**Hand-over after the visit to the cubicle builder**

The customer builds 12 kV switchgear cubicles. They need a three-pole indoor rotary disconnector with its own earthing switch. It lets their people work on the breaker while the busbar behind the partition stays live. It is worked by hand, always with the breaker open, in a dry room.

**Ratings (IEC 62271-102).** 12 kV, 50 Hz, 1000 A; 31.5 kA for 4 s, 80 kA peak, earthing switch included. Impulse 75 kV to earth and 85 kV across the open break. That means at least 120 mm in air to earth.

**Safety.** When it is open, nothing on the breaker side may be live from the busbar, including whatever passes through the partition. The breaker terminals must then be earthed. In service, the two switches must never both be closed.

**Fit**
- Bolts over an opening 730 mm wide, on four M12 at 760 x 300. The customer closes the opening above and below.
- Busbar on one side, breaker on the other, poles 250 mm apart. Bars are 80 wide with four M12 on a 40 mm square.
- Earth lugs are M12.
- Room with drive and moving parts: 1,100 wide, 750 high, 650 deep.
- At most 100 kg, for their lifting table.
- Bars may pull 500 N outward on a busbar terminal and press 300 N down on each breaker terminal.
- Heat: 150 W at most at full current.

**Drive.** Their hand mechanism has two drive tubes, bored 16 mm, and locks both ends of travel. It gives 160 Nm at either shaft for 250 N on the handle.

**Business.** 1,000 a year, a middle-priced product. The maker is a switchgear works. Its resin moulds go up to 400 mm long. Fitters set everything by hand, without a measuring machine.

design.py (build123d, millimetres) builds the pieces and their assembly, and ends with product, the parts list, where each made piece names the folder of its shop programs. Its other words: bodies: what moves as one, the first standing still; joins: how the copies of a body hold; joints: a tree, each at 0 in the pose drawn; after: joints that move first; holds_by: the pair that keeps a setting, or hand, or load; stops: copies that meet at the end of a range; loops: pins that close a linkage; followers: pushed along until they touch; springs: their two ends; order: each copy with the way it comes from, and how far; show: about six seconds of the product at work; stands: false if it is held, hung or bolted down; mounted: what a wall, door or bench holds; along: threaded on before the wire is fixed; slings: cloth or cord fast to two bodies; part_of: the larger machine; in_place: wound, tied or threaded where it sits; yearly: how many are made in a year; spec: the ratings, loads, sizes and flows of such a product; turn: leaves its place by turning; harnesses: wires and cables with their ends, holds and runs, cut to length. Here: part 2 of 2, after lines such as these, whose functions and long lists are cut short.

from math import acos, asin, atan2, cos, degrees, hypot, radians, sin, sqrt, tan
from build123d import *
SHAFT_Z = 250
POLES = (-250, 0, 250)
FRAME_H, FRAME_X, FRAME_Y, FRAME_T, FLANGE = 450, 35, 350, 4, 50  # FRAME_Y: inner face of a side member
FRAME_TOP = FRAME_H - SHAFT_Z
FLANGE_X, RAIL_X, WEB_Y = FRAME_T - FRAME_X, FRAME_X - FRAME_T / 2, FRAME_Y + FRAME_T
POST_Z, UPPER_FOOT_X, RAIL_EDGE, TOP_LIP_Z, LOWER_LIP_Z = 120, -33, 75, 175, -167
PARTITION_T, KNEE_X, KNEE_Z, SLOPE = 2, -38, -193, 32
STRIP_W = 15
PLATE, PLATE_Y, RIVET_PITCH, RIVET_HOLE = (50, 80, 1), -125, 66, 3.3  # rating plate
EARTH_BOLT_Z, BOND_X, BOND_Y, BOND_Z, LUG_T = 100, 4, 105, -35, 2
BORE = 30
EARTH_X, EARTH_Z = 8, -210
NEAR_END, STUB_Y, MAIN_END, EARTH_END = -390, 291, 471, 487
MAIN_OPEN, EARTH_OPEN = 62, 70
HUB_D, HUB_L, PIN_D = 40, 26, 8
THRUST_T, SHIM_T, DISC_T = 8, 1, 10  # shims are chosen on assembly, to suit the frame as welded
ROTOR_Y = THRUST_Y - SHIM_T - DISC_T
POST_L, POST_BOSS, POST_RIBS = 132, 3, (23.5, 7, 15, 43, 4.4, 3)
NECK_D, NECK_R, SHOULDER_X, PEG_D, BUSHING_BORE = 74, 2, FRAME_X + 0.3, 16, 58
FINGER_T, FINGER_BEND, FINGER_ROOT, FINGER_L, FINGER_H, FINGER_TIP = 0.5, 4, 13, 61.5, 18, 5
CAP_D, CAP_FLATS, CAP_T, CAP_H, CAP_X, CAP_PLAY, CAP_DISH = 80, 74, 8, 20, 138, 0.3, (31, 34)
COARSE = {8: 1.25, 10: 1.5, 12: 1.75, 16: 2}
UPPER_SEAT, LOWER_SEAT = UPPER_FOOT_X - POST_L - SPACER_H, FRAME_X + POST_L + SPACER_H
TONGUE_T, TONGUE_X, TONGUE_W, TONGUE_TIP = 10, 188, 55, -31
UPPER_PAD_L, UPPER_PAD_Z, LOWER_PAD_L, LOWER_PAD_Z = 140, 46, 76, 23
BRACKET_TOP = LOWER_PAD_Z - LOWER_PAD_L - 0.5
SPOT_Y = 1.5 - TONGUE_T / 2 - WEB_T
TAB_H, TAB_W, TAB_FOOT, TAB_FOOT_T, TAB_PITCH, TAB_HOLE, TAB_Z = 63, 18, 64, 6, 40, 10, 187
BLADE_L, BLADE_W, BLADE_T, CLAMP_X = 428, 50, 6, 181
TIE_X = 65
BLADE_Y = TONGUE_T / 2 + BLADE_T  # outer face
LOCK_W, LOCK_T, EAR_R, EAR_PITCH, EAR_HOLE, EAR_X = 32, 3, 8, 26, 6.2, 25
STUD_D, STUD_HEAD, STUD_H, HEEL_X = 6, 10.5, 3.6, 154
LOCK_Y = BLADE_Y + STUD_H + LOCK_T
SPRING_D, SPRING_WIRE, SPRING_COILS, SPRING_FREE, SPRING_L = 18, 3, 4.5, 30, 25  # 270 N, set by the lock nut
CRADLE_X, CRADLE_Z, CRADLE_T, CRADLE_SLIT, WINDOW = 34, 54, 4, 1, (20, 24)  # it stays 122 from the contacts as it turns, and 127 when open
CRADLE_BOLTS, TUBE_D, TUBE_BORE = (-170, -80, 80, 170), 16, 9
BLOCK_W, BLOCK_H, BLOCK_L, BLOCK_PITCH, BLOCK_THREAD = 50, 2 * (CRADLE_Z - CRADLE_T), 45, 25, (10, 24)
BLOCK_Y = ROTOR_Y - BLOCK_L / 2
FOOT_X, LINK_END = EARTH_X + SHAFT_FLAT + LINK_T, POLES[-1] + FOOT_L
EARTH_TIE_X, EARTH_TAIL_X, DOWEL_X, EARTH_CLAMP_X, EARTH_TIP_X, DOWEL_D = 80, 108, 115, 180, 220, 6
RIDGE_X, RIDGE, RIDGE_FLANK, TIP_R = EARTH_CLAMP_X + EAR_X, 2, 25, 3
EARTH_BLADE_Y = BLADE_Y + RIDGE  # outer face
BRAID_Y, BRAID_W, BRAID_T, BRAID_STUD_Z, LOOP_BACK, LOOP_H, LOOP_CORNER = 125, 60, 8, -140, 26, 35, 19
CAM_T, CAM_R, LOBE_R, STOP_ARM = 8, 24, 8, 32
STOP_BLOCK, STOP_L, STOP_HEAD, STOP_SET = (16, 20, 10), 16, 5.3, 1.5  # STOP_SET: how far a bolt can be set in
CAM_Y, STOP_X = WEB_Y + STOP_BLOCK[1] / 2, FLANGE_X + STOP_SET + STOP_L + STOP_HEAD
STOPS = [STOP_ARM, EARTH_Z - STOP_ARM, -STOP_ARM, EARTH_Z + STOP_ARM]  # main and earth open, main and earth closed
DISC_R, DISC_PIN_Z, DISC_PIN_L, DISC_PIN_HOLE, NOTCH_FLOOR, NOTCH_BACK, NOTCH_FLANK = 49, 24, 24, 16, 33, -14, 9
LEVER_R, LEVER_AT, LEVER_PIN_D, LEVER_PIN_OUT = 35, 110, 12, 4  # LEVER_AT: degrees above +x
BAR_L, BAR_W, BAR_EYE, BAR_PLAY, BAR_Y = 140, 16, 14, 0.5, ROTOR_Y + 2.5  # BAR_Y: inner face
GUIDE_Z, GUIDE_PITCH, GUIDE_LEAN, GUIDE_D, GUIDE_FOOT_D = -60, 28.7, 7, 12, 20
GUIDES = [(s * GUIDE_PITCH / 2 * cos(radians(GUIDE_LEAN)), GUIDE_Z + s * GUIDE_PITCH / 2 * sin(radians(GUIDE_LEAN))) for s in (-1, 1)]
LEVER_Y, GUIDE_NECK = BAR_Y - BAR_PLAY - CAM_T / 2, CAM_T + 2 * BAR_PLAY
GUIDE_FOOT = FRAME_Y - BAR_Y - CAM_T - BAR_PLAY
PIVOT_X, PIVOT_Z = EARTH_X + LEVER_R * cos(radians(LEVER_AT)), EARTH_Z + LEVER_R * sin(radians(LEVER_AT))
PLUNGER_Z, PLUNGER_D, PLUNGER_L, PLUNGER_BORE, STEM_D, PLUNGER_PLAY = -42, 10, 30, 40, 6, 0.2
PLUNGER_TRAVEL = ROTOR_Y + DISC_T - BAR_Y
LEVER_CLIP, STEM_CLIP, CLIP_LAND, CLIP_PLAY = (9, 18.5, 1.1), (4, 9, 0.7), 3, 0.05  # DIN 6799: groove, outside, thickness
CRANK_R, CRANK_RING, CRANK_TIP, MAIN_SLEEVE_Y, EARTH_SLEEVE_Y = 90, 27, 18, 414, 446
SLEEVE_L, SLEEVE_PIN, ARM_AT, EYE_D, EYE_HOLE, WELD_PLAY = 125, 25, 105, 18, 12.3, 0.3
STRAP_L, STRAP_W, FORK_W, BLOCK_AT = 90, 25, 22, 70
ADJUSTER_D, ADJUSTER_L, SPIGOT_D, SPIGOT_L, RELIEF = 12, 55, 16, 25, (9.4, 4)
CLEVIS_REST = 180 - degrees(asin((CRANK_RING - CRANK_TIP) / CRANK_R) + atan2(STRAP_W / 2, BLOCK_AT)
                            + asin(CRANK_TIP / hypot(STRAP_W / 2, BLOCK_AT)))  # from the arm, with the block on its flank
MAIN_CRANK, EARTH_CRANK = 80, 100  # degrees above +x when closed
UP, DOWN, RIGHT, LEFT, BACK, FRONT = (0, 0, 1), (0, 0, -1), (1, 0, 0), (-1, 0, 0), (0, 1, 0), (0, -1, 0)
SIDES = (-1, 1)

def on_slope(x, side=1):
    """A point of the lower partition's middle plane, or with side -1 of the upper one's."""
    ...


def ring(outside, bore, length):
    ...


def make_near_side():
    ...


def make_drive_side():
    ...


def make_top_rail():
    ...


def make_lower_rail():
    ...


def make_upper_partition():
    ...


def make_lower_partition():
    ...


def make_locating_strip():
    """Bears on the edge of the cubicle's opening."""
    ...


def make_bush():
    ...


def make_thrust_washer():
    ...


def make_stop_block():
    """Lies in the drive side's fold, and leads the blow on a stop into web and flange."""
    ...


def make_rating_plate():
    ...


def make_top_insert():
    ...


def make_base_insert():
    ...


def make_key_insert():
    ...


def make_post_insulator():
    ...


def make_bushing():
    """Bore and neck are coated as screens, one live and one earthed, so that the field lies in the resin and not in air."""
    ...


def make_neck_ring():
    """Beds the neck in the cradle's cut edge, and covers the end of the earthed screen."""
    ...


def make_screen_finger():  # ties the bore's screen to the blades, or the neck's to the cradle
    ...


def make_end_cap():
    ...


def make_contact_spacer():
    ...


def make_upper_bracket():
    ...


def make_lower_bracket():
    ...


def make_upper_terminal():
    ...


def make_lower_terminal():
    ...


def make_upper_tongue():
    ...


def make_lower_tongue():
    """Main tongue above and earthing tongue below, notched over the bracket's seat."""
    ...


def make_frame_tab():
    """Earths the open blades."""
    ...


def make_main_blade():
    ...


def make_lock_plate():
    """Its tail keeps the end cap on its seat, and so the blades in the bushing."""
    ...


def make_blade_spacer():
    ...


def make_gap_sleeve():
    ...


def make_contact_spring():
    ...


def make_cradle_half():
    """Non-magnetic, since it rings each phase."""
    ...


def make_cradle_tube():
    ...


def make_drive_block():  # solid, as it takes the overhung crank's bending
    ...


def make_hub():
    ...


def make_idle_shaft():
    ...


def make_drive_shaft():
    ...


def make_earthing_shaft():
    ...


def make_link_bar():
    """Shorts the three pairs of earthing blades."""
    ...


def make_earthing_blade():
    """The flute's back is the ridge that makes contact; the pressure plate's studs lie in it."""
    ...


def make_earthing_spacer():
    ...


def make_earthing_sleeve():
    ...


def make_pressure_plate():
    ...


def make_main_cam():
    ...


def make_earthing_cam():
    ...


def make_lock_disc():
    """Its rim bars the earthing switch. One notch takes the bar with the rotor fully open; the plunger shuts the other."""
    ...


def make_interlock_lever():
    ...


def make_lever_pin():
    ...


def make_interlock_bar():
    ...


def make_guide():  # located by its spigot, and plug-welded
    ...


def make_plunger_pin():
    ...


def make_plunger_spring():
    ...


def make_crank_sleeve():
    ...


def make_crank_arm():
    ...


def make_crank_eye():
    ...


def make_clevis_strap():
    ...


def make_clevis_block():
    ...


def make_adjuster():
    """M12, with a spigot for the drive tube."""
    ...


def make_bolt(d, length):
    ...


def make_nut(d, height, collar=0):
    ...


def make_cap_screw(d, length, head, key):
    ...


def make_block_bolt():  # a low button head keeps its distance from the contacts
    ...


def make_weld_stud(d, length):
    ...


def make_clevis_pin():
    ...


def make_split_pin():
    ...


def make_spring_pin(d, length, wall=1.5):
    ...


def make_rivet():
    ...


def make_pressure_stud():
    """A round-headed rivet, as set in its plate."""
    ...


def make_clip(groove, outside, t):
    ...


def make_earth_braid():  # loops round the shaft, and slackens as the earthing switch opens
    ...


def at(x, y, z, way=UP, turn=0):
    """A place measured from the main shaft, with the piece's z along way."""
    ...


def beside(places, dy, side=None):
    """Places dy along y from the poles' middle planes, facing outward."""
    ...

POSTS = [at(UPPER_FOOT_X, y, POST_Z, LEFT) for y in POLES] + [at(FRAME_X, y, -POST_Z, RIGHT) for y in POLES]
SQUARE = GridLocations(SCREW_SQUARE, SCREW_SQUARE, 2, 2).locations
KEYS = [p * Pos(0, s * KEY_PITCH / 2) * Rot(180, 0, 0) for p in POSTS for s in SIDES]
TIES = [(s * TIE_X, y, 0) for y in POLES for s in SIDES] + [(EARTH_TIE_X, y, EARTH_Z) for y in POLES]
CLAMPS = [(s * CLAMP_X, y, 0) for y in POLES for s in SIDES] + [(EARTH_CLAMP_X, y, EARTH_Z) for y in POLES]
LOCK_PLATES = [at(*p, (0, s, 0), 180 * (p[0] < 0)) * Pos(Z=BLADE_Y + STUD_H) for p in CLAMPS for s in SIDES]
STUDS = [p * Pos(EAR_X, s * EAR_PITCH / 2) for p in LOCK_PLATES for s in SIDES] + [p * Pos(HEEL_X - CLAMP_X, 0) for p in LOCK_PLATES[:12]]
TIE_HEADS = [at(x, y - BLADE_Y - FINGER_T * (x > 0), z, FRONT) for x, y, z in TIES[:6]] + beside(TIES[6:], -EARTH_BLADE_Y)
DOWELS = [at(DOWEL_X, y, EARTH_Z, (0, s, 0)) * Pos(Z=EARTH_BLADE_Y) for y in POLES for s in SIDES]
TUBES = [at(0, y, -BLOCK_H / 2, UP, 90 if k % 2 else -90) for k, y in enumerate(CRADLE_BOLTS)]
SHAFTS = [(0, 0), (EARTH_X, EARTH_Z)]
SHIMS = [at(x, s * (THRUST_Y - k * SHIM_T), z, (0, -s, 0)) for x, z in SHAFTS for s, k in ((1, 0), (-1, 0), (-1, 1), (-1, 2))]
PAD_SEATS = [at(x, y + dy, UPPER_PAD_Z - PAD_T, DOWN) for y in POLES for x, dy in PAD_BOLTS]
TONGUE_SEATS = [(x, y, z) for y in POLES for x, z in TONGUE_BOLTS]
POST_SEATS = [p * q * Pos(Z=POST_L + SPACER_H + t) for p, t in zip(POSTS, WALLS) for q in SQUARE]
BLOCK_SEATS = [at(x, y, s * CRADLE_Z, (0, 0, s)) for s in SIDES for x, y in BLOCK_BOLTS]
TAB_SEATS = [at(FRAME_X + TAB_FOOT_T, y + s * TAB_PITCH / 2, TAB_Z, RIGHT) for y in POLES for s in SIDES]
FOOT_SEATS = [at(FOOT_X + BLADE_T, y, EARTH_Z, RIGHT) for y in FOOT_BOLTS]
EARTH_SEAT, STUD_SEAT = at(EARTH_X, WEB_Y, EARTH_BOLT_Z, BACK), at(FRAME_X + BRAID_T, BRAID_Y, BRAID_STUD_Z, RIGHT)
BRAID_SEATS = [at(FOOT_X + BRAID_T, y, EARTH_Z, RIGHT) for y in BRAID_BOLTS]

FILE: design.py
BOND_SEATS = [at(BOND_X, BOND_Y, on_slope(BOND_X)[1]) * Rot(0, SLOPE - 90, 0) * Pos(Z=PARTITION_T / 2),
              at(-CRADLE_X, BOND_Y, BOND_Z, LEFT)]
BAR = at(PIVOT_X, BAR_Y + CAM_T / 2, PIVOT_Z, FRONT, degrees(atan2(GUIDE_Z - PIVOT_Z, -PIVOT_X)))
PIVOT, PLUNGER = at(PIVOT_X, FRAME_Y - GUIDE_FOOT, PIVOT_Z, BACK), at(0, BAR_Y - BLOCK_L - DISC_T, PLUNGER_Z, FRONT)
HUBS = [*[at(x, CAM_Y + CAM_T / 2, z, BACK) for x, z in SHAFTS], at(EARTH_X, LEVER_Y - CAM_T / 2, EARTH_Z, FRONT)]
CRANKS = [at(0, MAIN_SLEEVE_Y, 0, BACK, -MAIN_CRANK), at(EARTH_X, EARTH_SLEEVE_Y, EARTH_Z, BACK, -EARTH_CRANK)]
PINS = [p * Pos(Z=z) * Rot(0, 90, 0) for row, z in ((HUBS[:2], HUB_L / 2), (CRANKS, SLEEVE_PIN), (HUBS[2:], HUB_L / 2)) for p in row]
CLEVISES = [p * Pos(CRANK_R, 0, ARM_AT) * Rot(0, 0, CLEVIS_REST) for p in CRANKS]
BLOCKS = [p * Pos(BLOCK_AT, 0, 0) * Rot(0, 90, 0) for p in CLEVISES]
FORK_Y = FORK_W / 2 + FRAME_T


def each(piece, places, lift=0):
    return [place * Pos(0, 0, lift) * piece for place in places]


if __name__ == "__main__":
    lock_nut, nut_12, large_washer = make_nut(8, 6.8, 2.4), make_nut(12, 10.8), ring(24, 8.4, 2)
    spring_washer_8, spring_washer_12 = ring(14.8, 8.1, 2), ring(21.1, 12.2, 2.5)
    conical_10, conical_12 = ring(23, 10.5, 2.5), ring(29, 13, 3)  # pressed flat
    assembly = Compound(children=[
        at(0, -FRAME_Y, 0, FRONT) * make_near_side(),  # Near side-1
        at(0, FRAME_Y, 0, BACK) * make_drive_side(),  # Drive side-1
        at(0, 0, 0) * make_top_rail(),  # Top rail-1
        at(0, 0, 0) * make_lower_rail(),  # Lower rail-1
        at(0, 0, 0) * make_upper_partition(),  # Upper partition-1
        at(0, 0, 0) * make_lower_partition(),  # Lower partition-1
        at(-FRAME_X, FRAME_Y + STRIP_W / 2, FRAME_TOP - FRAME_H / 2, LEFT) * make_locating_strip(),  # Locating strip-1
        *each(make_bush(), [at(x, s * FRAME_Y, z, (0, s, 0)) for s in SIDES for x, z in SHAFTS]),  # Bush
        *each(ring(42, BORE, SHIM_T), SHIMS),  # Shim
        *each(make_thrust_washer(), [SHIMS[3], SHIMS[4], SHIMS[7]], SHIM_T),  # Thrust washer
        at(FRAME_X, PLATE_Y, -POST_Z, RIGHT) * make_rating_plate(),  # Rating plate-1
        *each(make_rivet(), [at(FRAME_X + PLATE[2], PLATE_Y + s * RIVET_PITCH / 2, -POST_Z, RIGHT) for s in SIDES]),  # Rivet

        *each(make_post_insulator(), POSTS),  # Post insulator
        *each(make_base_insert(), [p * Rot(180, 0, 0) for p in POSTS]),  # Base insert
        *each(make_top_insert(), [p * q for p in POSTS for q in SQUARE], POST_L),  # Top insert
        *each(ring(27.4, 16.2, 3.5), [p * Rot(180, 0, 0) for p in POSTS], FRAME_T),  # Base washer
        *each(make_bolt(16, 30), [p * Rot(180, 0, 0) for p in POSTS], FRAME_T + 3.5),  # Base bolt
        *each(make_key_insert(), KEYS),  # Key insert
        *each(spring_washer_8, KEYS, FRAME_T),  # Key washer
        *each(make_bolt(8, 20), KEYS, FRAME_T + 2),  # Key bolt
        *each(make_contact_spacer(), POSTS, POST_L),  # Contact spacer
        *each(make_upper_bracket(), [at(UPPER_SEAT, y, UPPER_PAD_Z, LEFT) for y in POLES]),  # Upper bracket
        *each(make_lower_bracket(), [at(LOWER_SEAT, y, BRACKET_TOP, RIGHT, 180) for y in POLES]),  # Lower bracket
        *each(ring(12.7, 8.1, 2), POST_SEATS),  # Post washer
        *each(make_cap_screw(8, 50, 13, 6), POST_SEATS, 2),  # Post screw
        *each(make_upper_terminal(), [at(-TONGUE_X - UPPER_PAD_L, y, UPPER_PAD_Z, DOWN) for y in POLES]),  # Upper terminal
        *each(make_upper_tongue(), [at(-TONGUE_X - TONGUE_W, y, TONGUE_TIP, FRONT) for y in POLES]),  # Upper tongue
        *each(spring_washer_8, PAD_SEATS),  # Pad washer
        *each(make_bolt(8, 20), PAD_SEATS, 2),  # Pad bolt
        *each(make_lower_terminal(), [at(TONGUE_X + TONGUE_W, y, LOWER_PAD_Z, LEFT, 180) for y in POLES]),  # Lower terminal
        *each(make_lower_tongue(), [at(TONGUE_X, y, 0, FRONT) for y in POLES]),  # Lower tongue
        *each(make_cap_screw(12, 35, 18, 10), beside(TONGUE_SEATS, SPOT_Y)),  # Tongue bolt
        *each(spring_washer_12, beside(TONGUE_SEATS, TONGUE_T / 2)),  # Tongue washer
        *each(nut_12, beside(TONGUE_SEATS, TONGUE_T / 2), 2.5),  # Tongue nut
        *each(make_frame_tab(), [at(FRAME_X, y, TAB_Z, UP, -90) for y in POLES]),  # Frame tab
        *each(spring_washer_8, TAB_SEATS),  # Tab washer
        *each(make_weld_stud(8, 20), TAB_SEATS, -TAB_FOOT_T),  # Tab stud
        *each(make_nut(8, 6.8), TAB_SEATS, 2),  # Tab nut

        *each(make_bushing(), [at(0, y, 0, RIGHT) for y in POLES]),  # Bushing
        *each(make_neck_ring(), [at(s * SHOULDER_X, y, 0, (-s, 0, 0)) for y in POLES for s in SIDES]),  # Neck ring
        *each(make_screen_finger(), [at(TIE_X, y - BLADE_Y, 0, FRONT, 180) for y in POLES] + TUBES),  # Screen finger
        *each(make_end_cap(), [at(s * CAP_X, y, 0, (s, 0, 0)) for y in POLES for s in SIDES]),  # End cap
        *each(make_main_blade(), [at(0, y, 0, (0, s, 0)) for y in POLES for s in SIDES], TONGUE_T / 2),  # Main blade
        *each(make_lock_plate(), LOCK_PLATES[:12]),  # Lock plate
        *each(make_pressure_stud(), STUDS, LOCK_T),  # Pressure stud
        *each(make_blade_spacer(), beside(TIES[:6], -TONGUE_T / 2, 1)),  # Blade spacer
        *each(make_bolt(8, 35), TIE_HEADS[:6]),  # Tie bolt
        *each(make_bolt(8, 40), TIE_HEADS[6:]),  # Spacer bolt
        *each(lock_nut, beside(TIES[:6], BLADE_Y) + beside(TIES[6:], EARTH_BLADE_Y)),  # Tie nut
        *each(make_gap_sleeve(), beside(CLAMPS[:6], -TONGUE_T / 2, 1)),  # Gap sleeve
        *each(make_bolt(8, 80), beside(CLAMPS, -LOCK_Y)),  # Clamp bolt
        *each(make_contact_spring(), beside(CLAMPS, LOCK_Y)),  # Contact spring
        *each(large_washer, beside(CLAMPS, LOCK_Y + SPRING_L)),  # Clamp washer
        *each(lock_nut, beside(CLAMPS, LOCK_Y + SPRING_L), 2),  # Clamp nut
        *each(make_cradle_half(), [at(0, 0, 0, DOWN), at(0, 0, 0)]),  # Cradle half
        *each(make_cradle_tube(), TUBES, FINGER_T),  # Cradle tube
        *each(make_bolt(8, 120), [at(0, y, CRADLE_Z) for y in CRADLE_BOLTS]),  # Cradle bolt
        *each(lock_nut, [at(0, y, -CRADLE_Z, DOWN) for y in CRADLE_BOLTS]),  # Cradle nut
        *each(make_drive_block(), [at(0, s * BLOCK_Y, 0) for s in SIDES]),  # Drive block
        *each(make_block_bolt(), BLOCK_SEATS),  # Block bolt
        *each(make_spring_pin(PIN_D, BLOCK_W), [at(BLOCK_W / 2, s * BLOCK_Y, 0, RIGHT) for s in SIDES]),  # Block pin
        at(0, -STUB_Y, 0, FRONT) * make_idle_shaft(),  # Idle shaft-1
        at(0, STUB_Y, 0, BACK) * make_drive_shaft(),  # Drive shaft-1

        at(EARTH_X, NEAR_END, EARTH_Z, BACK) * make_earthing_shaft(),  # Earthing shaft-1
        at(FOOT_X, 0, EARTH_Z, LEFT, 90) * make_link_bar(),  # Link bar-1
        *each(make_earthing_blade(), [at(0, y, EARTH_Z, (0, s, 0)) for y in POLES for s in SIDES]),  # Earthing blade
        *each(make_earthing_spacer(), beside(TIES[6:], -TONGUE_T / 2 - RIDGE, 1)),  # Earthing spacer
        *each(make_earthing_sleeve(), beside(CLAMPS[6:], -TONGUE_T / 2 - RIDGE, 1)),  # Earthing sleeve
        *each(make_pressure_plate(), LOCK_PLATES[12:]),  # Pressure plate
        *each(make_spring_pin(DOWEL_D, 12, 1.2), DOWELS, BLADE_T),  # Dowel
        *each(ring(12, 6.4, STUD_H - RIDGE), DOWELS),  # Heel washer
        *each(conical_10, FOOT_SEATS),  # Foot washer
        *each(make_bolt(10, 40), FOOT_SEATS, 2.5),  # Foot bolt
        at(0, BRAID_Y, 0) * make_earth_braid(),  # Earth braid-1
        *each(conical_10, BRAID_SEATS),  # Braid washer
        *each(make_bolt(10, 40), BRAID_SEATS, 2.5),  # Braid bolt
        STUD_SEAT * Pos(Z=-BRAID_T) * make_weld_stud(12, 30),  # Earth stud-1
        STUD_SEAT * conical_12,  # Stud washer-1
        STUD_SEAT * Pos(Z=3) * nut_12,  # Stud nut-1
        *each(make_weld_stud(8, 20), BOND_SEATS),  # Bond stud
        *each(spring_washer_8, BOND_SEATS, LUG_T),  # Bond washer
        *each(make_nut(8, 6.8), BOND_SEATS, LUG_T + 2),  # Bond nut
        at(EARTH_X, FRAME_Y, EARTH_BOLT_Z, FRONT) * make_bolt(12, 40),  # Earth bolt-1
        *each(spring_washer_12, [EARTH_SEAT], 10.8),  # Earth washer
        *each(nut_12, [EARTH_SEAT, EARTH_SEAT * Pos(Z=10.8 + 2.5)]),  # Earth nut

        *each(make_hub(), HUBS),  # Hub
        *each(make_spring_pin(PIN_D, HUB_D), PINS, HUB_D / 2),  # Cross pin
        at(0, CAM_Y, 0, BACK) * make_main_cam(),  # Main cam-1
        at(EARTH_X, CAM_Y, EARTH_Z, FRONT) * make_earthing_cam(),  # Earthing cam-1
        *each(make_stop_block(), [at(FLANGE_X, CAM_Y, z, RIGHT) for z in STOPS]),  # Stop block
        *each(make_bolt(8, STOP_L), [at(STOP_X - STOP_HEAD, CAM_Y, z, RIGHT) for z in STOPS]),  # Stop bolt
        *each(make_nut(8, 4), [at(FLANGE_X + STOP_BLOCK[2], CAM_Y, z, RIGHT) for z in STOPS]),  # Stop nut
        at(0, ROTOR_Y + DISC_T, 0, FRONT) * make_lock_disc(),  # Lock disc-1
        *each(make_spring_pin(PIN_D, DISC_PIN_L), [at(0, ROTOR_Y + DISC_T, s * DISC_PIN_Z, BACK) for s in SIDES]),  # Disc pin
        PLUNGER * make_plunger_pin(),  # Plunger pin-1
        PLUNGER * make_clip(*STEM_CLIP),  # Plunger clip-1
        at(0, ROTOR_Y - PLUNGER_BORE, PLUNGER_Z, BACK) * make_plunger_spring(),  # Plunger spring-1
        at(EARTH_X, LEVER_Y, EARTH_Z, FRONT, LEVER_AT) * make_interlock_lever(),  # Interlock lever-1
        PIVOT * make_lever_pin(),  # Lever pin-1
        PIVOT * make_clip(*LEVER_CLIP),  # Lever clip-1
        BAR * make_interlock_bar(),  # Interlock bar-1
        *each(make_guide(), [at(x, FRAME_Y, z, FRONT) for x, z in GUIDES]),  # Guide
        *each(make_crank_sleeve(), CRANKS),  # Crank sleeve
        *each(make_crank_arm(), CRANKS, ARM_AT),  # Crank arm
        *each(make_crank_eye(), CLEVISES, 0.5 - FORK_W / 2),  # Crank eye
        *each(make_clevis_strap(), [p * Pos(Z=s * (FORK_W + FRAME_T) / 2) for p in CLEVISES for s in SIDES]),  # Clevis strap
        *each(make_clevis_block(), BLOCKS),  # Clevis block
        *each(make_adjuster(), [p * Rot(180, 0, 0) for p in BLOCKS], 5 - ADJUSTER_L),  # Adjuster
        *each(nut_12, BLOCKS, STRAP_W),  # Adjuster nut
        *each(make_clevis_pin(), CLEVISES, FORK_Y),  # Clevis pin
        *each(ring(24, 13, 2.5), CLEVISES, -FORK_Y - 2.5),  # Clevis washer
        *each(make_split_pin(), [p * Pos(0, -7, FORK_Y - 34.5) * Rot(90, 0, 90) for p in CLEVISES]),  # Split pin
    ])


# ---------------------------------------------------------------- product

def copies(name, count, lot=0):
    """Names of the lot-th run of count copies."""
    return [f"{name}-{lot * count + k + 1}" for k in range(count)]


def numbered(names, *numbers):
    return [f"{name}-{n}" for name in names for n in numbers]


def put(names, way, travel):
    return {"put": [names] if isinstance(names, str) else names, "from": list(way), "travel": travel}


def group(name, first, *steps):
    return {"group": name, "steps": [{"put": [first] if isinstance(first, str) else first}, *steps]}


def axis_of(place):
    return place.z_axis.direction


def point(x, y, z):
    return [x, y, z + SHAFT_Z]


def riveted(plate, k):
    studs = copies("Pressure stud", 2, k) + numbered(["Pressure stud"], 2 * len(LOCK_PLATES) + k + 1) * (k < 12)
    return group(f"plate {k + 1}", plate, put(studs, axis_of(LOCK_PLATES[k]), 15))


def clamp_steps(sleeve, plates, n):
    pair = (2 * n - 2, 2 * n - 1)
    ways = (FRONT, BACK) if CLAMPS[n - 1][2] == EARTH_Z else 2 * [LEFT if n % 2 else RIGHT]
    return [put(sleeve, UP, 40), *map(riveted, plates, pair), *[put(f"@plate {k + 1}", way, 80) for k, way in zip(pair, ways)],
            put(f"Clamp bolt-{n}", FRONT, 85),
            *[put(f"{name}-{n}", BACK, 60) for name in ("Contact spring", "Clamp washer", "Clamp nut")]]


def inserts(k):
    return [f"Base insert-{k + 1}", *copies("Key insert", 2, k), *copies("Top insert", 4, k)]


def post_steps(k):
    way, n = axis_of(POSTS[k]), k + 1
    return [group(f"post {n}", inserts(k), {"put": [f"Post insulator-{n}"], "in_place": "poured"}), put(f"@post {n}", way, 30),
            put([f"Base washer-{n}", *copies("Key washer", 2, k)], -way, 80),
            put([f"Base bolt-{n}", *copies("Key bolt", 2, k)], -way, 100)]


def pole(k):
    n = 2 * k + 1
    return group(f"pole {k + 1}", f"Main blade-{n}", put(copies("Blade spacer", 2, k), BACK, 10), put(f"Main blade-{n + 1}", BACK, 10),
                 put(f"Screen finger-{k + 1}", FRONT, 10), put(copies("Tie bolt", 2, k), FRONT, 40),
                 put(copies("Tie nut", 2, k), BACK, 20), put(f"Bushing-{k + 1}", RIGHT, 380),
                 {"put": copies("Neck ring", 2, k), "in_place": "opened"},  # stretched over the ribs
                 put(f"End cap-{n}", LEFT, 80), put(f"End cap-{n + 1}", RIGHT, 80),
                 *[step for m in (n, n + 1) for step in clamp_steps(f"Gap sleeve-{m}", copies("Lock plate", 2, m - 1), m)])


def earthing_steps(k):
    n, blades = k + 1, copies("Earthing blade", 2, k)
    return [group(f"earthing pair {n}", blades[0], put(f"Earthing spacer-{n}", BACK, 10), put(blades[1], BACK, 10),
                  put(f"Spacer bolt-{n}", FRONT, 45), put(f"Tie nut-{n + 6}", BACK, 20),
                  *[put(copy, way, 60) for name in ("Dowel", "Heel washer") for copy, way in zip(copies(name, 2, k), (FRONT, BACK))],
                  *clamp_steps(f"Earthing sleeve-{n}", copies("Pressure plate", 2, k), n + 6)),
            put(f"@earthing pair {n}", RIGHT, 200)]


def contact_steps(k):
    n = k + 1
    return [group(f"upper contact {n}", f"Upper terminal-{n}", put(f"Upper tongue-{n}", DOWN, 10), put(f"Upper bracket-{n}", UP, 10),
                  put(copies("Pad washer", 4, k), DOWN, 80), put(copies("Pad bolt", 4, k), DOWN, 100)),
            put(f"Contact spacer-{n}", LEFT, 60), put(f"@upper contact {n}", LEFT, 60),
            *[put(copies(name, 4, k), LEFT, 110) for name in ("Post washer", "Post screw")],
            group(f"lower contact {n}", f"Lower terminal-{n}", put(f"Lower tongue-{n}", LEFT, 10), put(f"Lower bracket-{n}", LEFT, 60),
                  put(copies("Tongue bolt", 2, k), FRONT, 80), put(copies("Tongue washer", 2, k), BACK, 40),
                  put(copies("Tongue nut", 2, k), BACK, 40)),
            put(f"Contact spacer-{n + 3}", RIGHT, 60), put(f"@lower contact {n}", RIGHT, 60),
            *[put(copies(name, 4, k + 3), RIGHT, 110) for name in ("Post washer", "Post screw")]]


def crank_steps(k):
    n, along = k + 1, axis_of(BLOCKS[k])
    return [group(f"crank {n}", f"Crank sleeve-{n}", put(f"Crank arm-{n}", BACK, 30), put(f"Crank eye-{n}", BACK, 40)),
            put(f"@crank {n}", BACK, 60), put(f"Cross pin-{n + 2}", axis_of(PINS[k + 2]), 45),
            group(f"clevis {n}", f"Clevis block-{n}", put(copies("Clevis strap", 2, k), -along, 30),
                  put(f"Adjuster nut-{n}", along, 20), put(f"Adjuster-{n}", along, 50)),
            put(f"@clevis {n}", along, 80), put(f"Clevis pin-{n}", BACK, 50), put(f"Clevis washer-{n}", FRONT, 15),
            put(f"Split pin-{n}", -CLEVISES[k].y_axis.direction, 25)]


STEEL, COPPER, BRASS = "mild steel S235", "copper ETP", "brass C360"
MADE = {
    (STEEL, "#b4b7bf paint"): ["Near side", "Drive side", "Top rail", "Lower rail", "Upper partition", "Lower partition",
                               "Locating strip", "Guide", "Stop block"],
    ("stainless steel 304", "#b4b7bf paint"): ["Cradle half"],
    (STEEL, "zinc steel"): ["Lock plate", "Pressure plate", "Main cam", "Earthing cam", "Interlock lever", "Lever pin", "Lock disc"],
    (STEEL, "yellow zinc steel"): ["Crank eye", "Clevis strap", "Clevis block", "Adjuster"],
    ("structural steel S355", "zinc steel"): ["Hub", "Thrust washer", "Interlock bar"],
    ("structural steel S355", "yellow zinc steel"): ["Crank sleeve", "Crank arm"],
    ("alloy steel 42CrMo4", "zinc steel"): ["Idle shaft", "Drive shaft", "Earthing shaft", "Plunger pin"],  # bar sold quenched and tempered
    ("aluminium 6061-T6", "aluminium"): ["Drive block", "Cradle tube"],
    ("spring steel", "zinc steel"): ["Contact spring", "Plunger spring"],
    ("phosphor bronze", "bronze"): ["Screen finger"],
    ("silicone", "#7a2e24 rubber"): ["Neck ring"],
    (COPPER, "silver"): ["Main blade", "Upper terminal", "Upper tongue", "Lower terminal", "Lower tongue", "Frame tab",
                         "Earthing blade"],
    (COPPER, "tin"): ["Link bar"],
    (BRASS, "brass"): ["Bush", "Top insert", "Base insert", "Key insert", "Blade spacer", "Gap sleeve", "Earthing spacer",
                       "Earthing sleeve"],
    ("cast epoxy", "#c9cbd6 plastic"): ["Post insulator", "Bushing"],
    ("BMC", "#a8231c plastic"): ["End cap"],
    ("aluminium A356", "aluminium"): ["Upper bracket", "Lower bracket"],
    ("aluminium A380", "aluminium"): ["Contact spacer"],
    ("aluminium 5052-H32", "aluminium"): ["Rating plate"],
}
STANDARD = {
    "ISO4017 M8x16": ["Stop bolt"], "ISO4017 M8x20": ["Pad bolt", "Key bolt"], "ISO4017 M8x35": ["Tie bolt"],
    "ISO4017 M8x40": ["Spacer bolt"], "ISO4017 M8x80": ["Clamp bolt"], "ISO4017 M8x120": ["Cradle bolt"],
    "ISO4017 M10x40": ["Foot bolt", "Braid bolt"], "ISO4762 M12x35": ["Tongue bolt"], "ISO4017 M12x40": ["Earth bolt"],
    "ISO4017 M16x30": ["Base bolt"], "ISO4762 M8x50": ["Post screw"], "ISO7040 M8": ["Tie nut", "Clamp nut", "Cradle nut"],
    "ISO4032 M8": ["Tab nut", "Bond nut"], "ISO4035 M8": ["Stop nut"],
    "ISO4032 M12": ["Tongue nut", "Earth nut", "Stud nut", "Adjuster nut"],
    "ISO7089 M6": ["Heel washer"], "ISO7089 M12": ["Clevis washer"], "RIVET 6x3": ["Pressure stud"],
    "DIN6799 9": ["Lever clip"], "DIN6799 4": ["Plunger clip"],
    "ISO7380 M10x25": ["Block bolt"],  # bought with a thread-locking patch
}
UNITS = {  # name as sold, material, grams
    ("spring lock washer M8, DIN 127 B, 8.1 x 14.8 x 2", "zinc steel", 1.6): ["Pad washer", "Tab washer", "Key washer", "Bond washer"],
    ("spring lock washer M8, DIN 7980, square section, 8.1 x 12.7 x 2", "zinc steel", 1.1): ["Post washer"],
    ("conical spring washer M10, DIN 6796, 10.5 x 23 x 2.5", "zinc steel", 6.5): ["Foot washer", "Braid washer"],
    ("conical spring washer M12, DIN 6796, 13 x 29 x 3", "zinc steel", 12.4): ["Stud washer"],
    ("shim ring 30 x 42 x 1, steel, DIN 988", "steel", 5.3): ["Shim"],
    ("spring lock washer M12, DIN 127 B, 12.2 x 21.1 x 2.5", "zinc steel", 3.8): ["Tongue washer", "Earth washer"],
    ("spring lock washer M16, DIN 127 B, 16.2 x 27.4 x 3.5", "zinc steel", 8.9): ["Base washer"],
    ("large or penny washer ISO7093 M8, 24 x 2, zinc steel", "zinc steel", 6.2): ["Clamp washer"],
    ("slotted spring pin ISO 8752 8 x 40, heavy duty, 42.76 kN", "spring steel", 8.9): ["Cross pin"],
    ("slotted spring pin ISO 8752 8 x 50, heavy duty, 42.76 kN", "spring steel", 11): ["Block pin"],
    ("slotted spring pin ISO 8752 8 x 24, heavy duty, 42.76 kN", "spring steel", 5.3): ["Disc pin"],
    ("slotted spring pin ISO 8752 6 x 12, heavy duty, 26.04 kN", "spring steel", 1.6): ["Dowel"],
    ("weld stud M8 x 20, ISO 13918 PT, steel 4.8, copper plated", "steel", 6.55): ["Tab stud"],
    ("weld stud M8 x 20, ISO 13918 PT, stainless A2", "stainless steel", 6.6): ["Bond stud"],
    ("drawn-arc weld stud M12 x 30, ISO 13918 RD, stainless A2", "stainless steel", 22): ["Earth stud"],
    ("flat earthing braid 300 mm2, 60 x 8, woven tinned copper, pressed ends", "tinned copper braid", 700): ["Earth braid"],
    ("clevis pin ISO2341 B 12 x 40, 3.2 mm cross hole, zinc-plated", "zinc steel", 45): ["Clevis pin"],
    ("cotter pin 3.2 x 20, ISO 1234, legs spread", "zinc steel", 1.4): ["Split pin"],
    ("blind rivet 3.2 x 8, dome, aluminium, grip 3.5 to 5", "aluminium", 0.4): ["Rivet"],
}
PIECES = {
    **{n: {"folder": n.lower().replace(" ", "_"), "material": m, "finish": f} for (m, f), row in MADE.items() for n in row},
    **{n: {"bought": sold} for sold, row in STANDARD.items() for n in row},
    **{n: {"bought": sold, "material": m, "finish": m, "grams": g} for (sold, m, g), row in UNITS.items() for n in row},
}
THREADS = [  # piece, male, diameter, pitch, from, to
    *[(stud, True, d, COARSE[d], (0, 0, 2), (0, 0, length))
      for stud, d, length in (("Tab stud", 8, 20), ("Bond stud", 8, 20), ("Earth stud", 12, 30))],
    ("Adjuster", True, ADJUSTER_D, COARSE[12], (0, 0, RELIEF[1]), (0, 0, ADJUSTER_L)),
    ("Clevis block", False, ADJUSTER_D, COARSE[12], (0, 0, 0), (0, 0, STRAP_W)),
    ("Stop block", False, 8, COARSE[8], (0, 0, 0), (0, 0, STOP_BLOCK[2])),
]
for piece, *thread in THREADS:
    PIECES[piece].setdefault("threads", []).append(dict(zip(("male", "d", "pitch", "from", "to"), thread)))
PIECES["Rivet"]["set"] = PIECES["Split pin"]["set"] = True
PIECES["Screen finger"]["flexible"] = True

BLADE_SET = ["Tie nut", "Clamp bolt", "Contact spring", "Clamp washer", "Clamp nut"]
CRANK_SET = ["Crank sleeve", "Crank arm", "Crank eye"]
CLEVIS_SET = ["Clevis block", "Adjuster", "Adjuster nut", "Clevis pin", "Clevis washer", "Split pin"]
FORKS = ["main clevis", "earthing clevis"]
PINNED = [("Block pin-1", "Idle shaft-1", "Drive block-1"), ("Block pin-2", "Drive shaft-1", "Drive block-2"),
          ("Cross pin-1", "Drive shaft-1", "Hub-1"), ("Cross pin-2", "Earthing shaft-1", "Hub-2"),
          ("Cross pin-3", "Drive shaft-1", "Crank sleeve-1"), ("Cross pin-4", "Earthing shaft-1", "Crank sleeve-2"),
          ("Cross pin-5", "Earthing shaft-1", "Hub-3"), *[(pin, "Drive block-2", "Lock disc-1") for pin in copies("Disc pin", 2)]]
ROD_IN, ROD_OUT = (CLEVIS_REST - 90 + s * MAIN_OPEN / 2 for s in SIDES)  # a clevis in line with its drive rod
GATE, BAR_SWING = point(0, BAR.position.Y, GUIDE_Z), 18  # the bar goes in aslant between its guides, and is swung past the bush
CROSS_MEMBERS = ["Top rail-1", "Lower rail-1", "Upper partition-1", "Lower partition-1"]

product = {
    "name": "Indoor rotary disconnector with earthing switch, 12 kV 1000 A",
    "yearly": 1000,
    "pieces": PIECES,
    "bodies": {
        "frame": ["Near side-1"],
        "rotor": [*copies("Bushing", 3), *copies("Lock plate", 12), *copies("Screen finger", 7), *copies("Shim", 4),
                  *numbered(["End cap", "Neck ring", "Main blade", "Blade spacer", "Tie bolt", "Gap sleeve", *BLADE_SET], *range(1, 7)),
                  *copies("Pressure stud", 24), *copies("Pressure stud", 12, 3),
                  *numbered(["Cradle half", "Drive block", "Block pin", "Disc pin"], 1, 2), *copies("Block bolt", 16),
                  *numbered(["Cradle tube", "Cradle bolt", "Cradle nut"], 1, 2, 3, 4), *numbered(["Cross pin"], 1, 3),
                  *numbered(["Bond stud", "Bond washer", "Bond nut"], 2),
                  *numbered(["Idle shaft", "Drive shaft", "Thrust washer", "Lock disc", "Plunger spring", "Hub", "Main cam", *CRANK_SET], 1)],
        "earthing switch": [*numbered(["Earthing shaft", "Link bar", "Earthing cam", "Interlock lever", "Lever pin", "Lever clip"], 1),
                            *numbered(["Earthing blade", "Pressure plate", "Dowel", "Heel washer", "Foot washer", "Foot bolt"], *range(1, 7)),
                            *numbered(["Earthing spacer", "Spacer bolt", "Earthing sleeve"], 1, 2, 3), *numbered(BLADE_SET, 7, 8, 9),
                            *copies("Pressure stud", 12, 2), *numbered(["Braid washer", "Braid bolt"], 1, 2), *copies("Shim", 4, 1),
                            *numbered(["Cross pin"], 2, 4, 5), *numbered(["Hub", "Thrust washer"], 2, 3), *numbered(CRANK_SET, 2)],
        "main clevis": [*copies("Clevis strap", 2), *numbered(CLEVIS_SET, 1)],
        "earthing clevis": [*copies("Clevis strap", 2, 1), *numbered(CLEVIS_SET, 2)],
        "bar": ["Interlock bar-1"],
        "pin": ["Plunger pin-1", "Plunger clip-1"],
    },
    "joins": [
        # MIG welds
        *[[member, side, "weld"] for member in CROSS_MEMBERS for side in ("Near side-1", "Drive side-1")],
        ["Upper partition-1", "Top rail-1", "weld"], ["Lower partition-1", "Lower rail-1", "weld"],
        *[[piece, "Drive side-1", "weld"] for piece in ("Locating strip-1", *copies("Guide", 2), *copies("Stop block", 4))],
        ["Hub-1", "Main cam-1", "weld"], ["Hub-2", "Earthing cam-1", "weld"],  # in a jig that takes the hub by its cross hole
        ["Hub-3", "Interlock lever-1", "weld"], ["Lever pin-1", "Interlock lever-1", "weld"],
        *[[f"Crank arm-{n}", f"{tube}-{n}", "weld"] for n in (1, 2) for tube in ("Crank sleeve", "Crank eye")],
        *[[strap, f"Clevis block-{k + 1}", "weld"] for k in range(2) for strap in copies("Clevis strap", 2, k)],
        *[[stud, "Top rail-1", "weld"] for stud in copies("Tab stud", 6)],  # by stud gun
        ["Earth stud-1", "Lower rail-1", "weld"], ["Bond stud-1", "Lower partition-1", "weld"], ["Bond stud-2", "Cradle half-1", "weld"],
        # silver-brazed in a furnace; that leaves the pads soft, so the busbar bolts take wide conical washers
        *[[f"{row} tongue-{n}", f"{row} terminal-{n}", "braze"] for row in ("Upper", "Lower") for n in (1, 2, 3)],
        *[[f"Post insulator-{k + 1}", piece, "overmould"] for k in range(6) for piece in inserts(k)],
        *[[bush, side, "press"] for k, side in enumerate(("Near side-1", "Drive side-1")) for bush in copies("Bush", 2, k)],
        *[[f"Dowel-{n}", f"Earthing blade-{n}", "press"] for n in range(1, 7)],
        *[[pin, piece, "press"] for pin, *pieces in PINNED for piece in pieces],
    ],
    "joints": [
        # The open rotor is held on the frame tabs, and the cubicle's hand mechanism locks both shafts at each end.
        # Tongues and tabs are wiped with contact grease; bushes and interlock are greased.
        {"name": "main", "type": "hinge", "on": "frame", "moves": "rotor", "at": point(0, 0, 0), "axis": FRONT,
         "range": [0, MAIN_OPEN], "after": {"earth": EARTH_OPEN}, "holds_by": ["Main blade-2", "Upper tongue-1"]},
        {"name": "earth", "type": "hinge", "on": "frame", "moves": "earthing switch", "at": point(EARTH_X, 0, EARTH_Z),
         "axis": BACK, "range": [0, EARTH_OPEN], "holds_by": ["Earthing blade-2", "Lower tongue-1"]},
        *[{"name": name, "type": "hinge", "on": on, "moves": name, "at": list(place.position), "axis": FRONT,
           "range": [0, 2 * CLEVIS_REST], "holds_by": "load"}  # it swings freely, and follows the drive rod
          for name, on, place in zip(FORKS, ("rotor", "earthing switch"), CLEVISES)],
        # The earthing shaft pushes and pulls the bar. Both switches stand closed only while the works align the contacts,
        # and the bar then locks the rotor. When the earthing switch opens for the routine test, the plunger shuts
        # that notch for good: it lies inside the rotor, out of a finger's reach
        {"name": "interlock", "type": "hinge", "on": "earthing switch", "moves": "bar", "at": list(BAR.position), "axis": FRONT},
        {"name": "plunger", "type": "slide", "on": "rotor", "moves": "pin", "at": point(0, ROTOR_Y, PLUNGER_Z), "axis": BACK,
         "range": [0, PLUNGER_TRAVEL], "after": {"earth": EARTH_OPEN}},
    ],
    "loops": [{"type": "slot", "between": ["bar", "frame"], "at": GATE, "axis": FRONT, "along": list(BAR.x_axis.direction)}],
    "stops": [
        {"joint": "main", "at": 0, "between": ["Main cam-1", "Stop bolt-3"]},
        {"joint": "main", "at": MAIN_OPEN, "between": ["Main cam-1", "Stop bolt-1"]},
        {"joint": "earth", "at": 0, "between": ["Earthing cam-1", "Stop bolt-4"]},
        {"joint": "earth", "at": EARTH_OPEN, "between": ["Earthing cam-1", "Stop bolt-2"]},
        *[{"joint": name, "at": end, "between": [f"Clevis block-{k + 1}", f"Crank arm-{k + 1}"]}
          for k, name in enumerate(FORKS) for end in (0, 2 * CLEVIS_REST)],
        {"joint": "plunger", "at": PLUNGER_TRAVEL, "between": ["Plunger clip-1", "Drive block-2"]},
    ],
    "followers": [{"joint": "plunger", "between": ["Plunger pin-1", "Interlock bar-1"], "toward": 1}],
    "springs": [{"copy": "Plunger spring-1", "from": ["rotor", point(0, ROTOR_Y - PLUNGER_BORE, PLUNGER_Z)],
                 "to": ["pin", point(0, BAR_Y - PLUNGER_L, PLUNGER_Z)]}],
    "slings": [["Earth braid-1", "frame", "earthing switch"]],
    "order": [
        {"put": ["Near side-1"]}, put(CROSS_MEMBERS[:2], BACK, 20), put(CROSS_MEMBERS[2:], BACK, 720),
        group("drive side", "Drive side-1", put("Locating strip-1", LEFT, 20), put(copies("Guide", 2), FRONT, 20),
              put(copies("Stop block", 4), RIGHT, 70)), put("@drive side", BACK, 30),
        put([*copies("Tab stud", 6), "Earth stud-1"], RIGHT, 20), put("Bond stud-1", axis_of(BOND_SEATS[0]), 20),
        put(copies("Bush", 2), BACK, 20), put(copies("Bush", 2, 1), FRONT, 20),
        put("Rating plate-1", RIGHT, 20), put(copies("Rivet", 2), RIGHT, 20),
        put("Earth bolt-1", FRONT, 50), *[put(name, BACK, 40) for name in ("Earth nut-1", "Earth washer-1", "Earth nut-2")],
        *[step for k in range(6) for step in post_steps(k)],
        *[pole(k) for k in range(3)],
        group("lock block", "Drive block-2", put("Lock disc-1", BACK, 10), put(copies("Disc pin", 2), BACK, 30),
              put("Plunger spring-1", BACK, 60), put("Plunger pin-1", BACK, 70), put("Plunger clip-1", LEFT, 40)),

        group("rotor", "Cradle half-1", put("Bond stud-2", LEFT, 20), put(numbered(["Screen finger"], 4, 5, 6, 7), UP, 60),
              *[put(f"@pole {n}", UP, 120) for n in (1, 2, 3)],
              put(["Drive block-1", *copies("Cradle tube", 4)], UP, 60), put("@lock block", BACK, 70), put("Cradle half-2", UP, 60),
              put(copies("Cradle bolt", 4), UP, 135), put(copies("Cradle nut", 4), DOWN, 20),
              *[put(copies("Block bolt", 8, k), way, 30) for k, way in enumerate((DOWN, UP))]),
        put("@rotor", RIGHT, 400), *[put(name, RIGHT, 70) for name in ("Thrust washer-1", *copies("Shim", 4))],
        put("Idle shaft-1", FRONT, 110), put("Drive shaft-1", BACK, 110), put(copies("Block pin", 2), RIGHT, 70),
        *[put(copy, axis_of(seat), 22) for name in ("Bond washer", "Bond nut") for copy, seat in zip(copies(name, 2), BOND_SEATS)],
        group("interlock", "Interlock lever-1", put("Lever pin-1", FRONT, 30), put("Hub-3", FRONT, 10),
              put("Interlock bar-1", BACK, 20), put("Lever clip-1", LEFT, 30)),
        {**put("@interlock", -(BAR * Rot(0, 0, BAR_SWING)).x_axis.direction, 220), "turn": {"at": GATE, "axis": FRONT, "angle": BAR_SWING}},
        *[put(name, RIGHT, 70) for name in ("Thrust washer-2", "Thrust washer-3", *copies("Shim", 4, 1))],
        put("Earthing shaft-1", BACK, 800), put("Cross pin-5", RIGHT, 60), put("Link bar-1", RIGHT, 200),
        *[step for k in range(3) for step in earthing_steps(k)],
        put(copies("Foot washer", 6), RIGHT, 40), put(copies("Foot bolt", 6), RIGHT, 40),
        {"put": ["Earth braid-1"], "in_place": "threaded"},
        *[put(names, RIGHT, 45) for names in (copies("Braid washer", 2), copies("Braid bolt", 2), "Stud washer-1", "Stud nut-1")],
        *[step for k in range(3) for step in contact_steps(k)],
        put(copies("Frame tab", 3), RIGHT, 30), put(copies("Tab washer", 6), RIGHT, 70), put(copies("Tab nut", 6), RIGHT, 80),
        put(copies("Stop nut", 4), RIGHT, 70), put(copies("Stop bolt", 4), RIGHT, 80),
        group("main cam", "Main cam-1", put("Hub-1", BACK, 10)), put("@main cam", BACK, 130),
        group("earthing cam", "Earthing cam-1", put("Hub-2", BACK, 10)), put("@earthing cam", BACK, 130),
        put(copies("Cross pin", 2), RIGHT, 60),
        *crank_steps(0), *crank_steps(1),
    ],
    "show": [
        {"move": {"main clevis": ROD_OUT, "earthing clevis": ROD_IN}, "seconds": 0.5},
        {"move": {"earth": EARTH_OPEN, "earthing clevis": ROD_OUT}, "seconds": 1.5},
        {"move": {"main": MAIN_OPEN, "main clevis": ROD_IN}, "seconds": 2.2},
        {"move": {"earth": 0, "earthing clevis": ROD_IN}, "seconds": 1.8},
    ],
    "harnesses": [{  # earths the rotor past its bushes
        "name": "Rotor bond", "after": "Drive shaft-1",
        "ends": {name: {"on": stud, "by": "ring M8", "at": list(seat.position), "out": BACK, "row": list(axis_of(seat))}
                 for name, stud, seat in zip(("frame", "cradle"), copies("Bond stud", 2), BOND_SEATS)},
        "runs": [["cradle", 180, "frame"]],
        "wires": [["PE", "cradle.1", "frame.1", "25 mm2 green-yellow flex"]],
    }],
    "stands": False,
    "mounted": ["Near side-1", "Drive side-1"],
    "part_of": "12 kV switchgear cubicle",
    "spec": {
        "volts": 12000, "amps": 1000, "hz": 50, "ka": 31.5, "bil_kv": 75, "watts_lost": 120, "cooling": "AN", "ip": 0,
        "loads": [{"on": "Upper terminal-2", "newtons": 500, "way": LEFT}, {"on": "Lower terminal-2", "newtons": 300, "way": DOWN},
                  *[{"joint": name, "newton_metres": 160} for name in ("main", "earth")]],  # 250 N at the handle
        "mates": [*[[pad, "bar end 80"] for pad in numbered(["Upper terminal", "Lower terminal"], 1, 2, 3)],
                  ["Earth bolt-1", "stud M12"], ["Earth stud-1", "stud M12"]],  # the frame's earth, and the cubicle's earth bar on the braid
    },
}
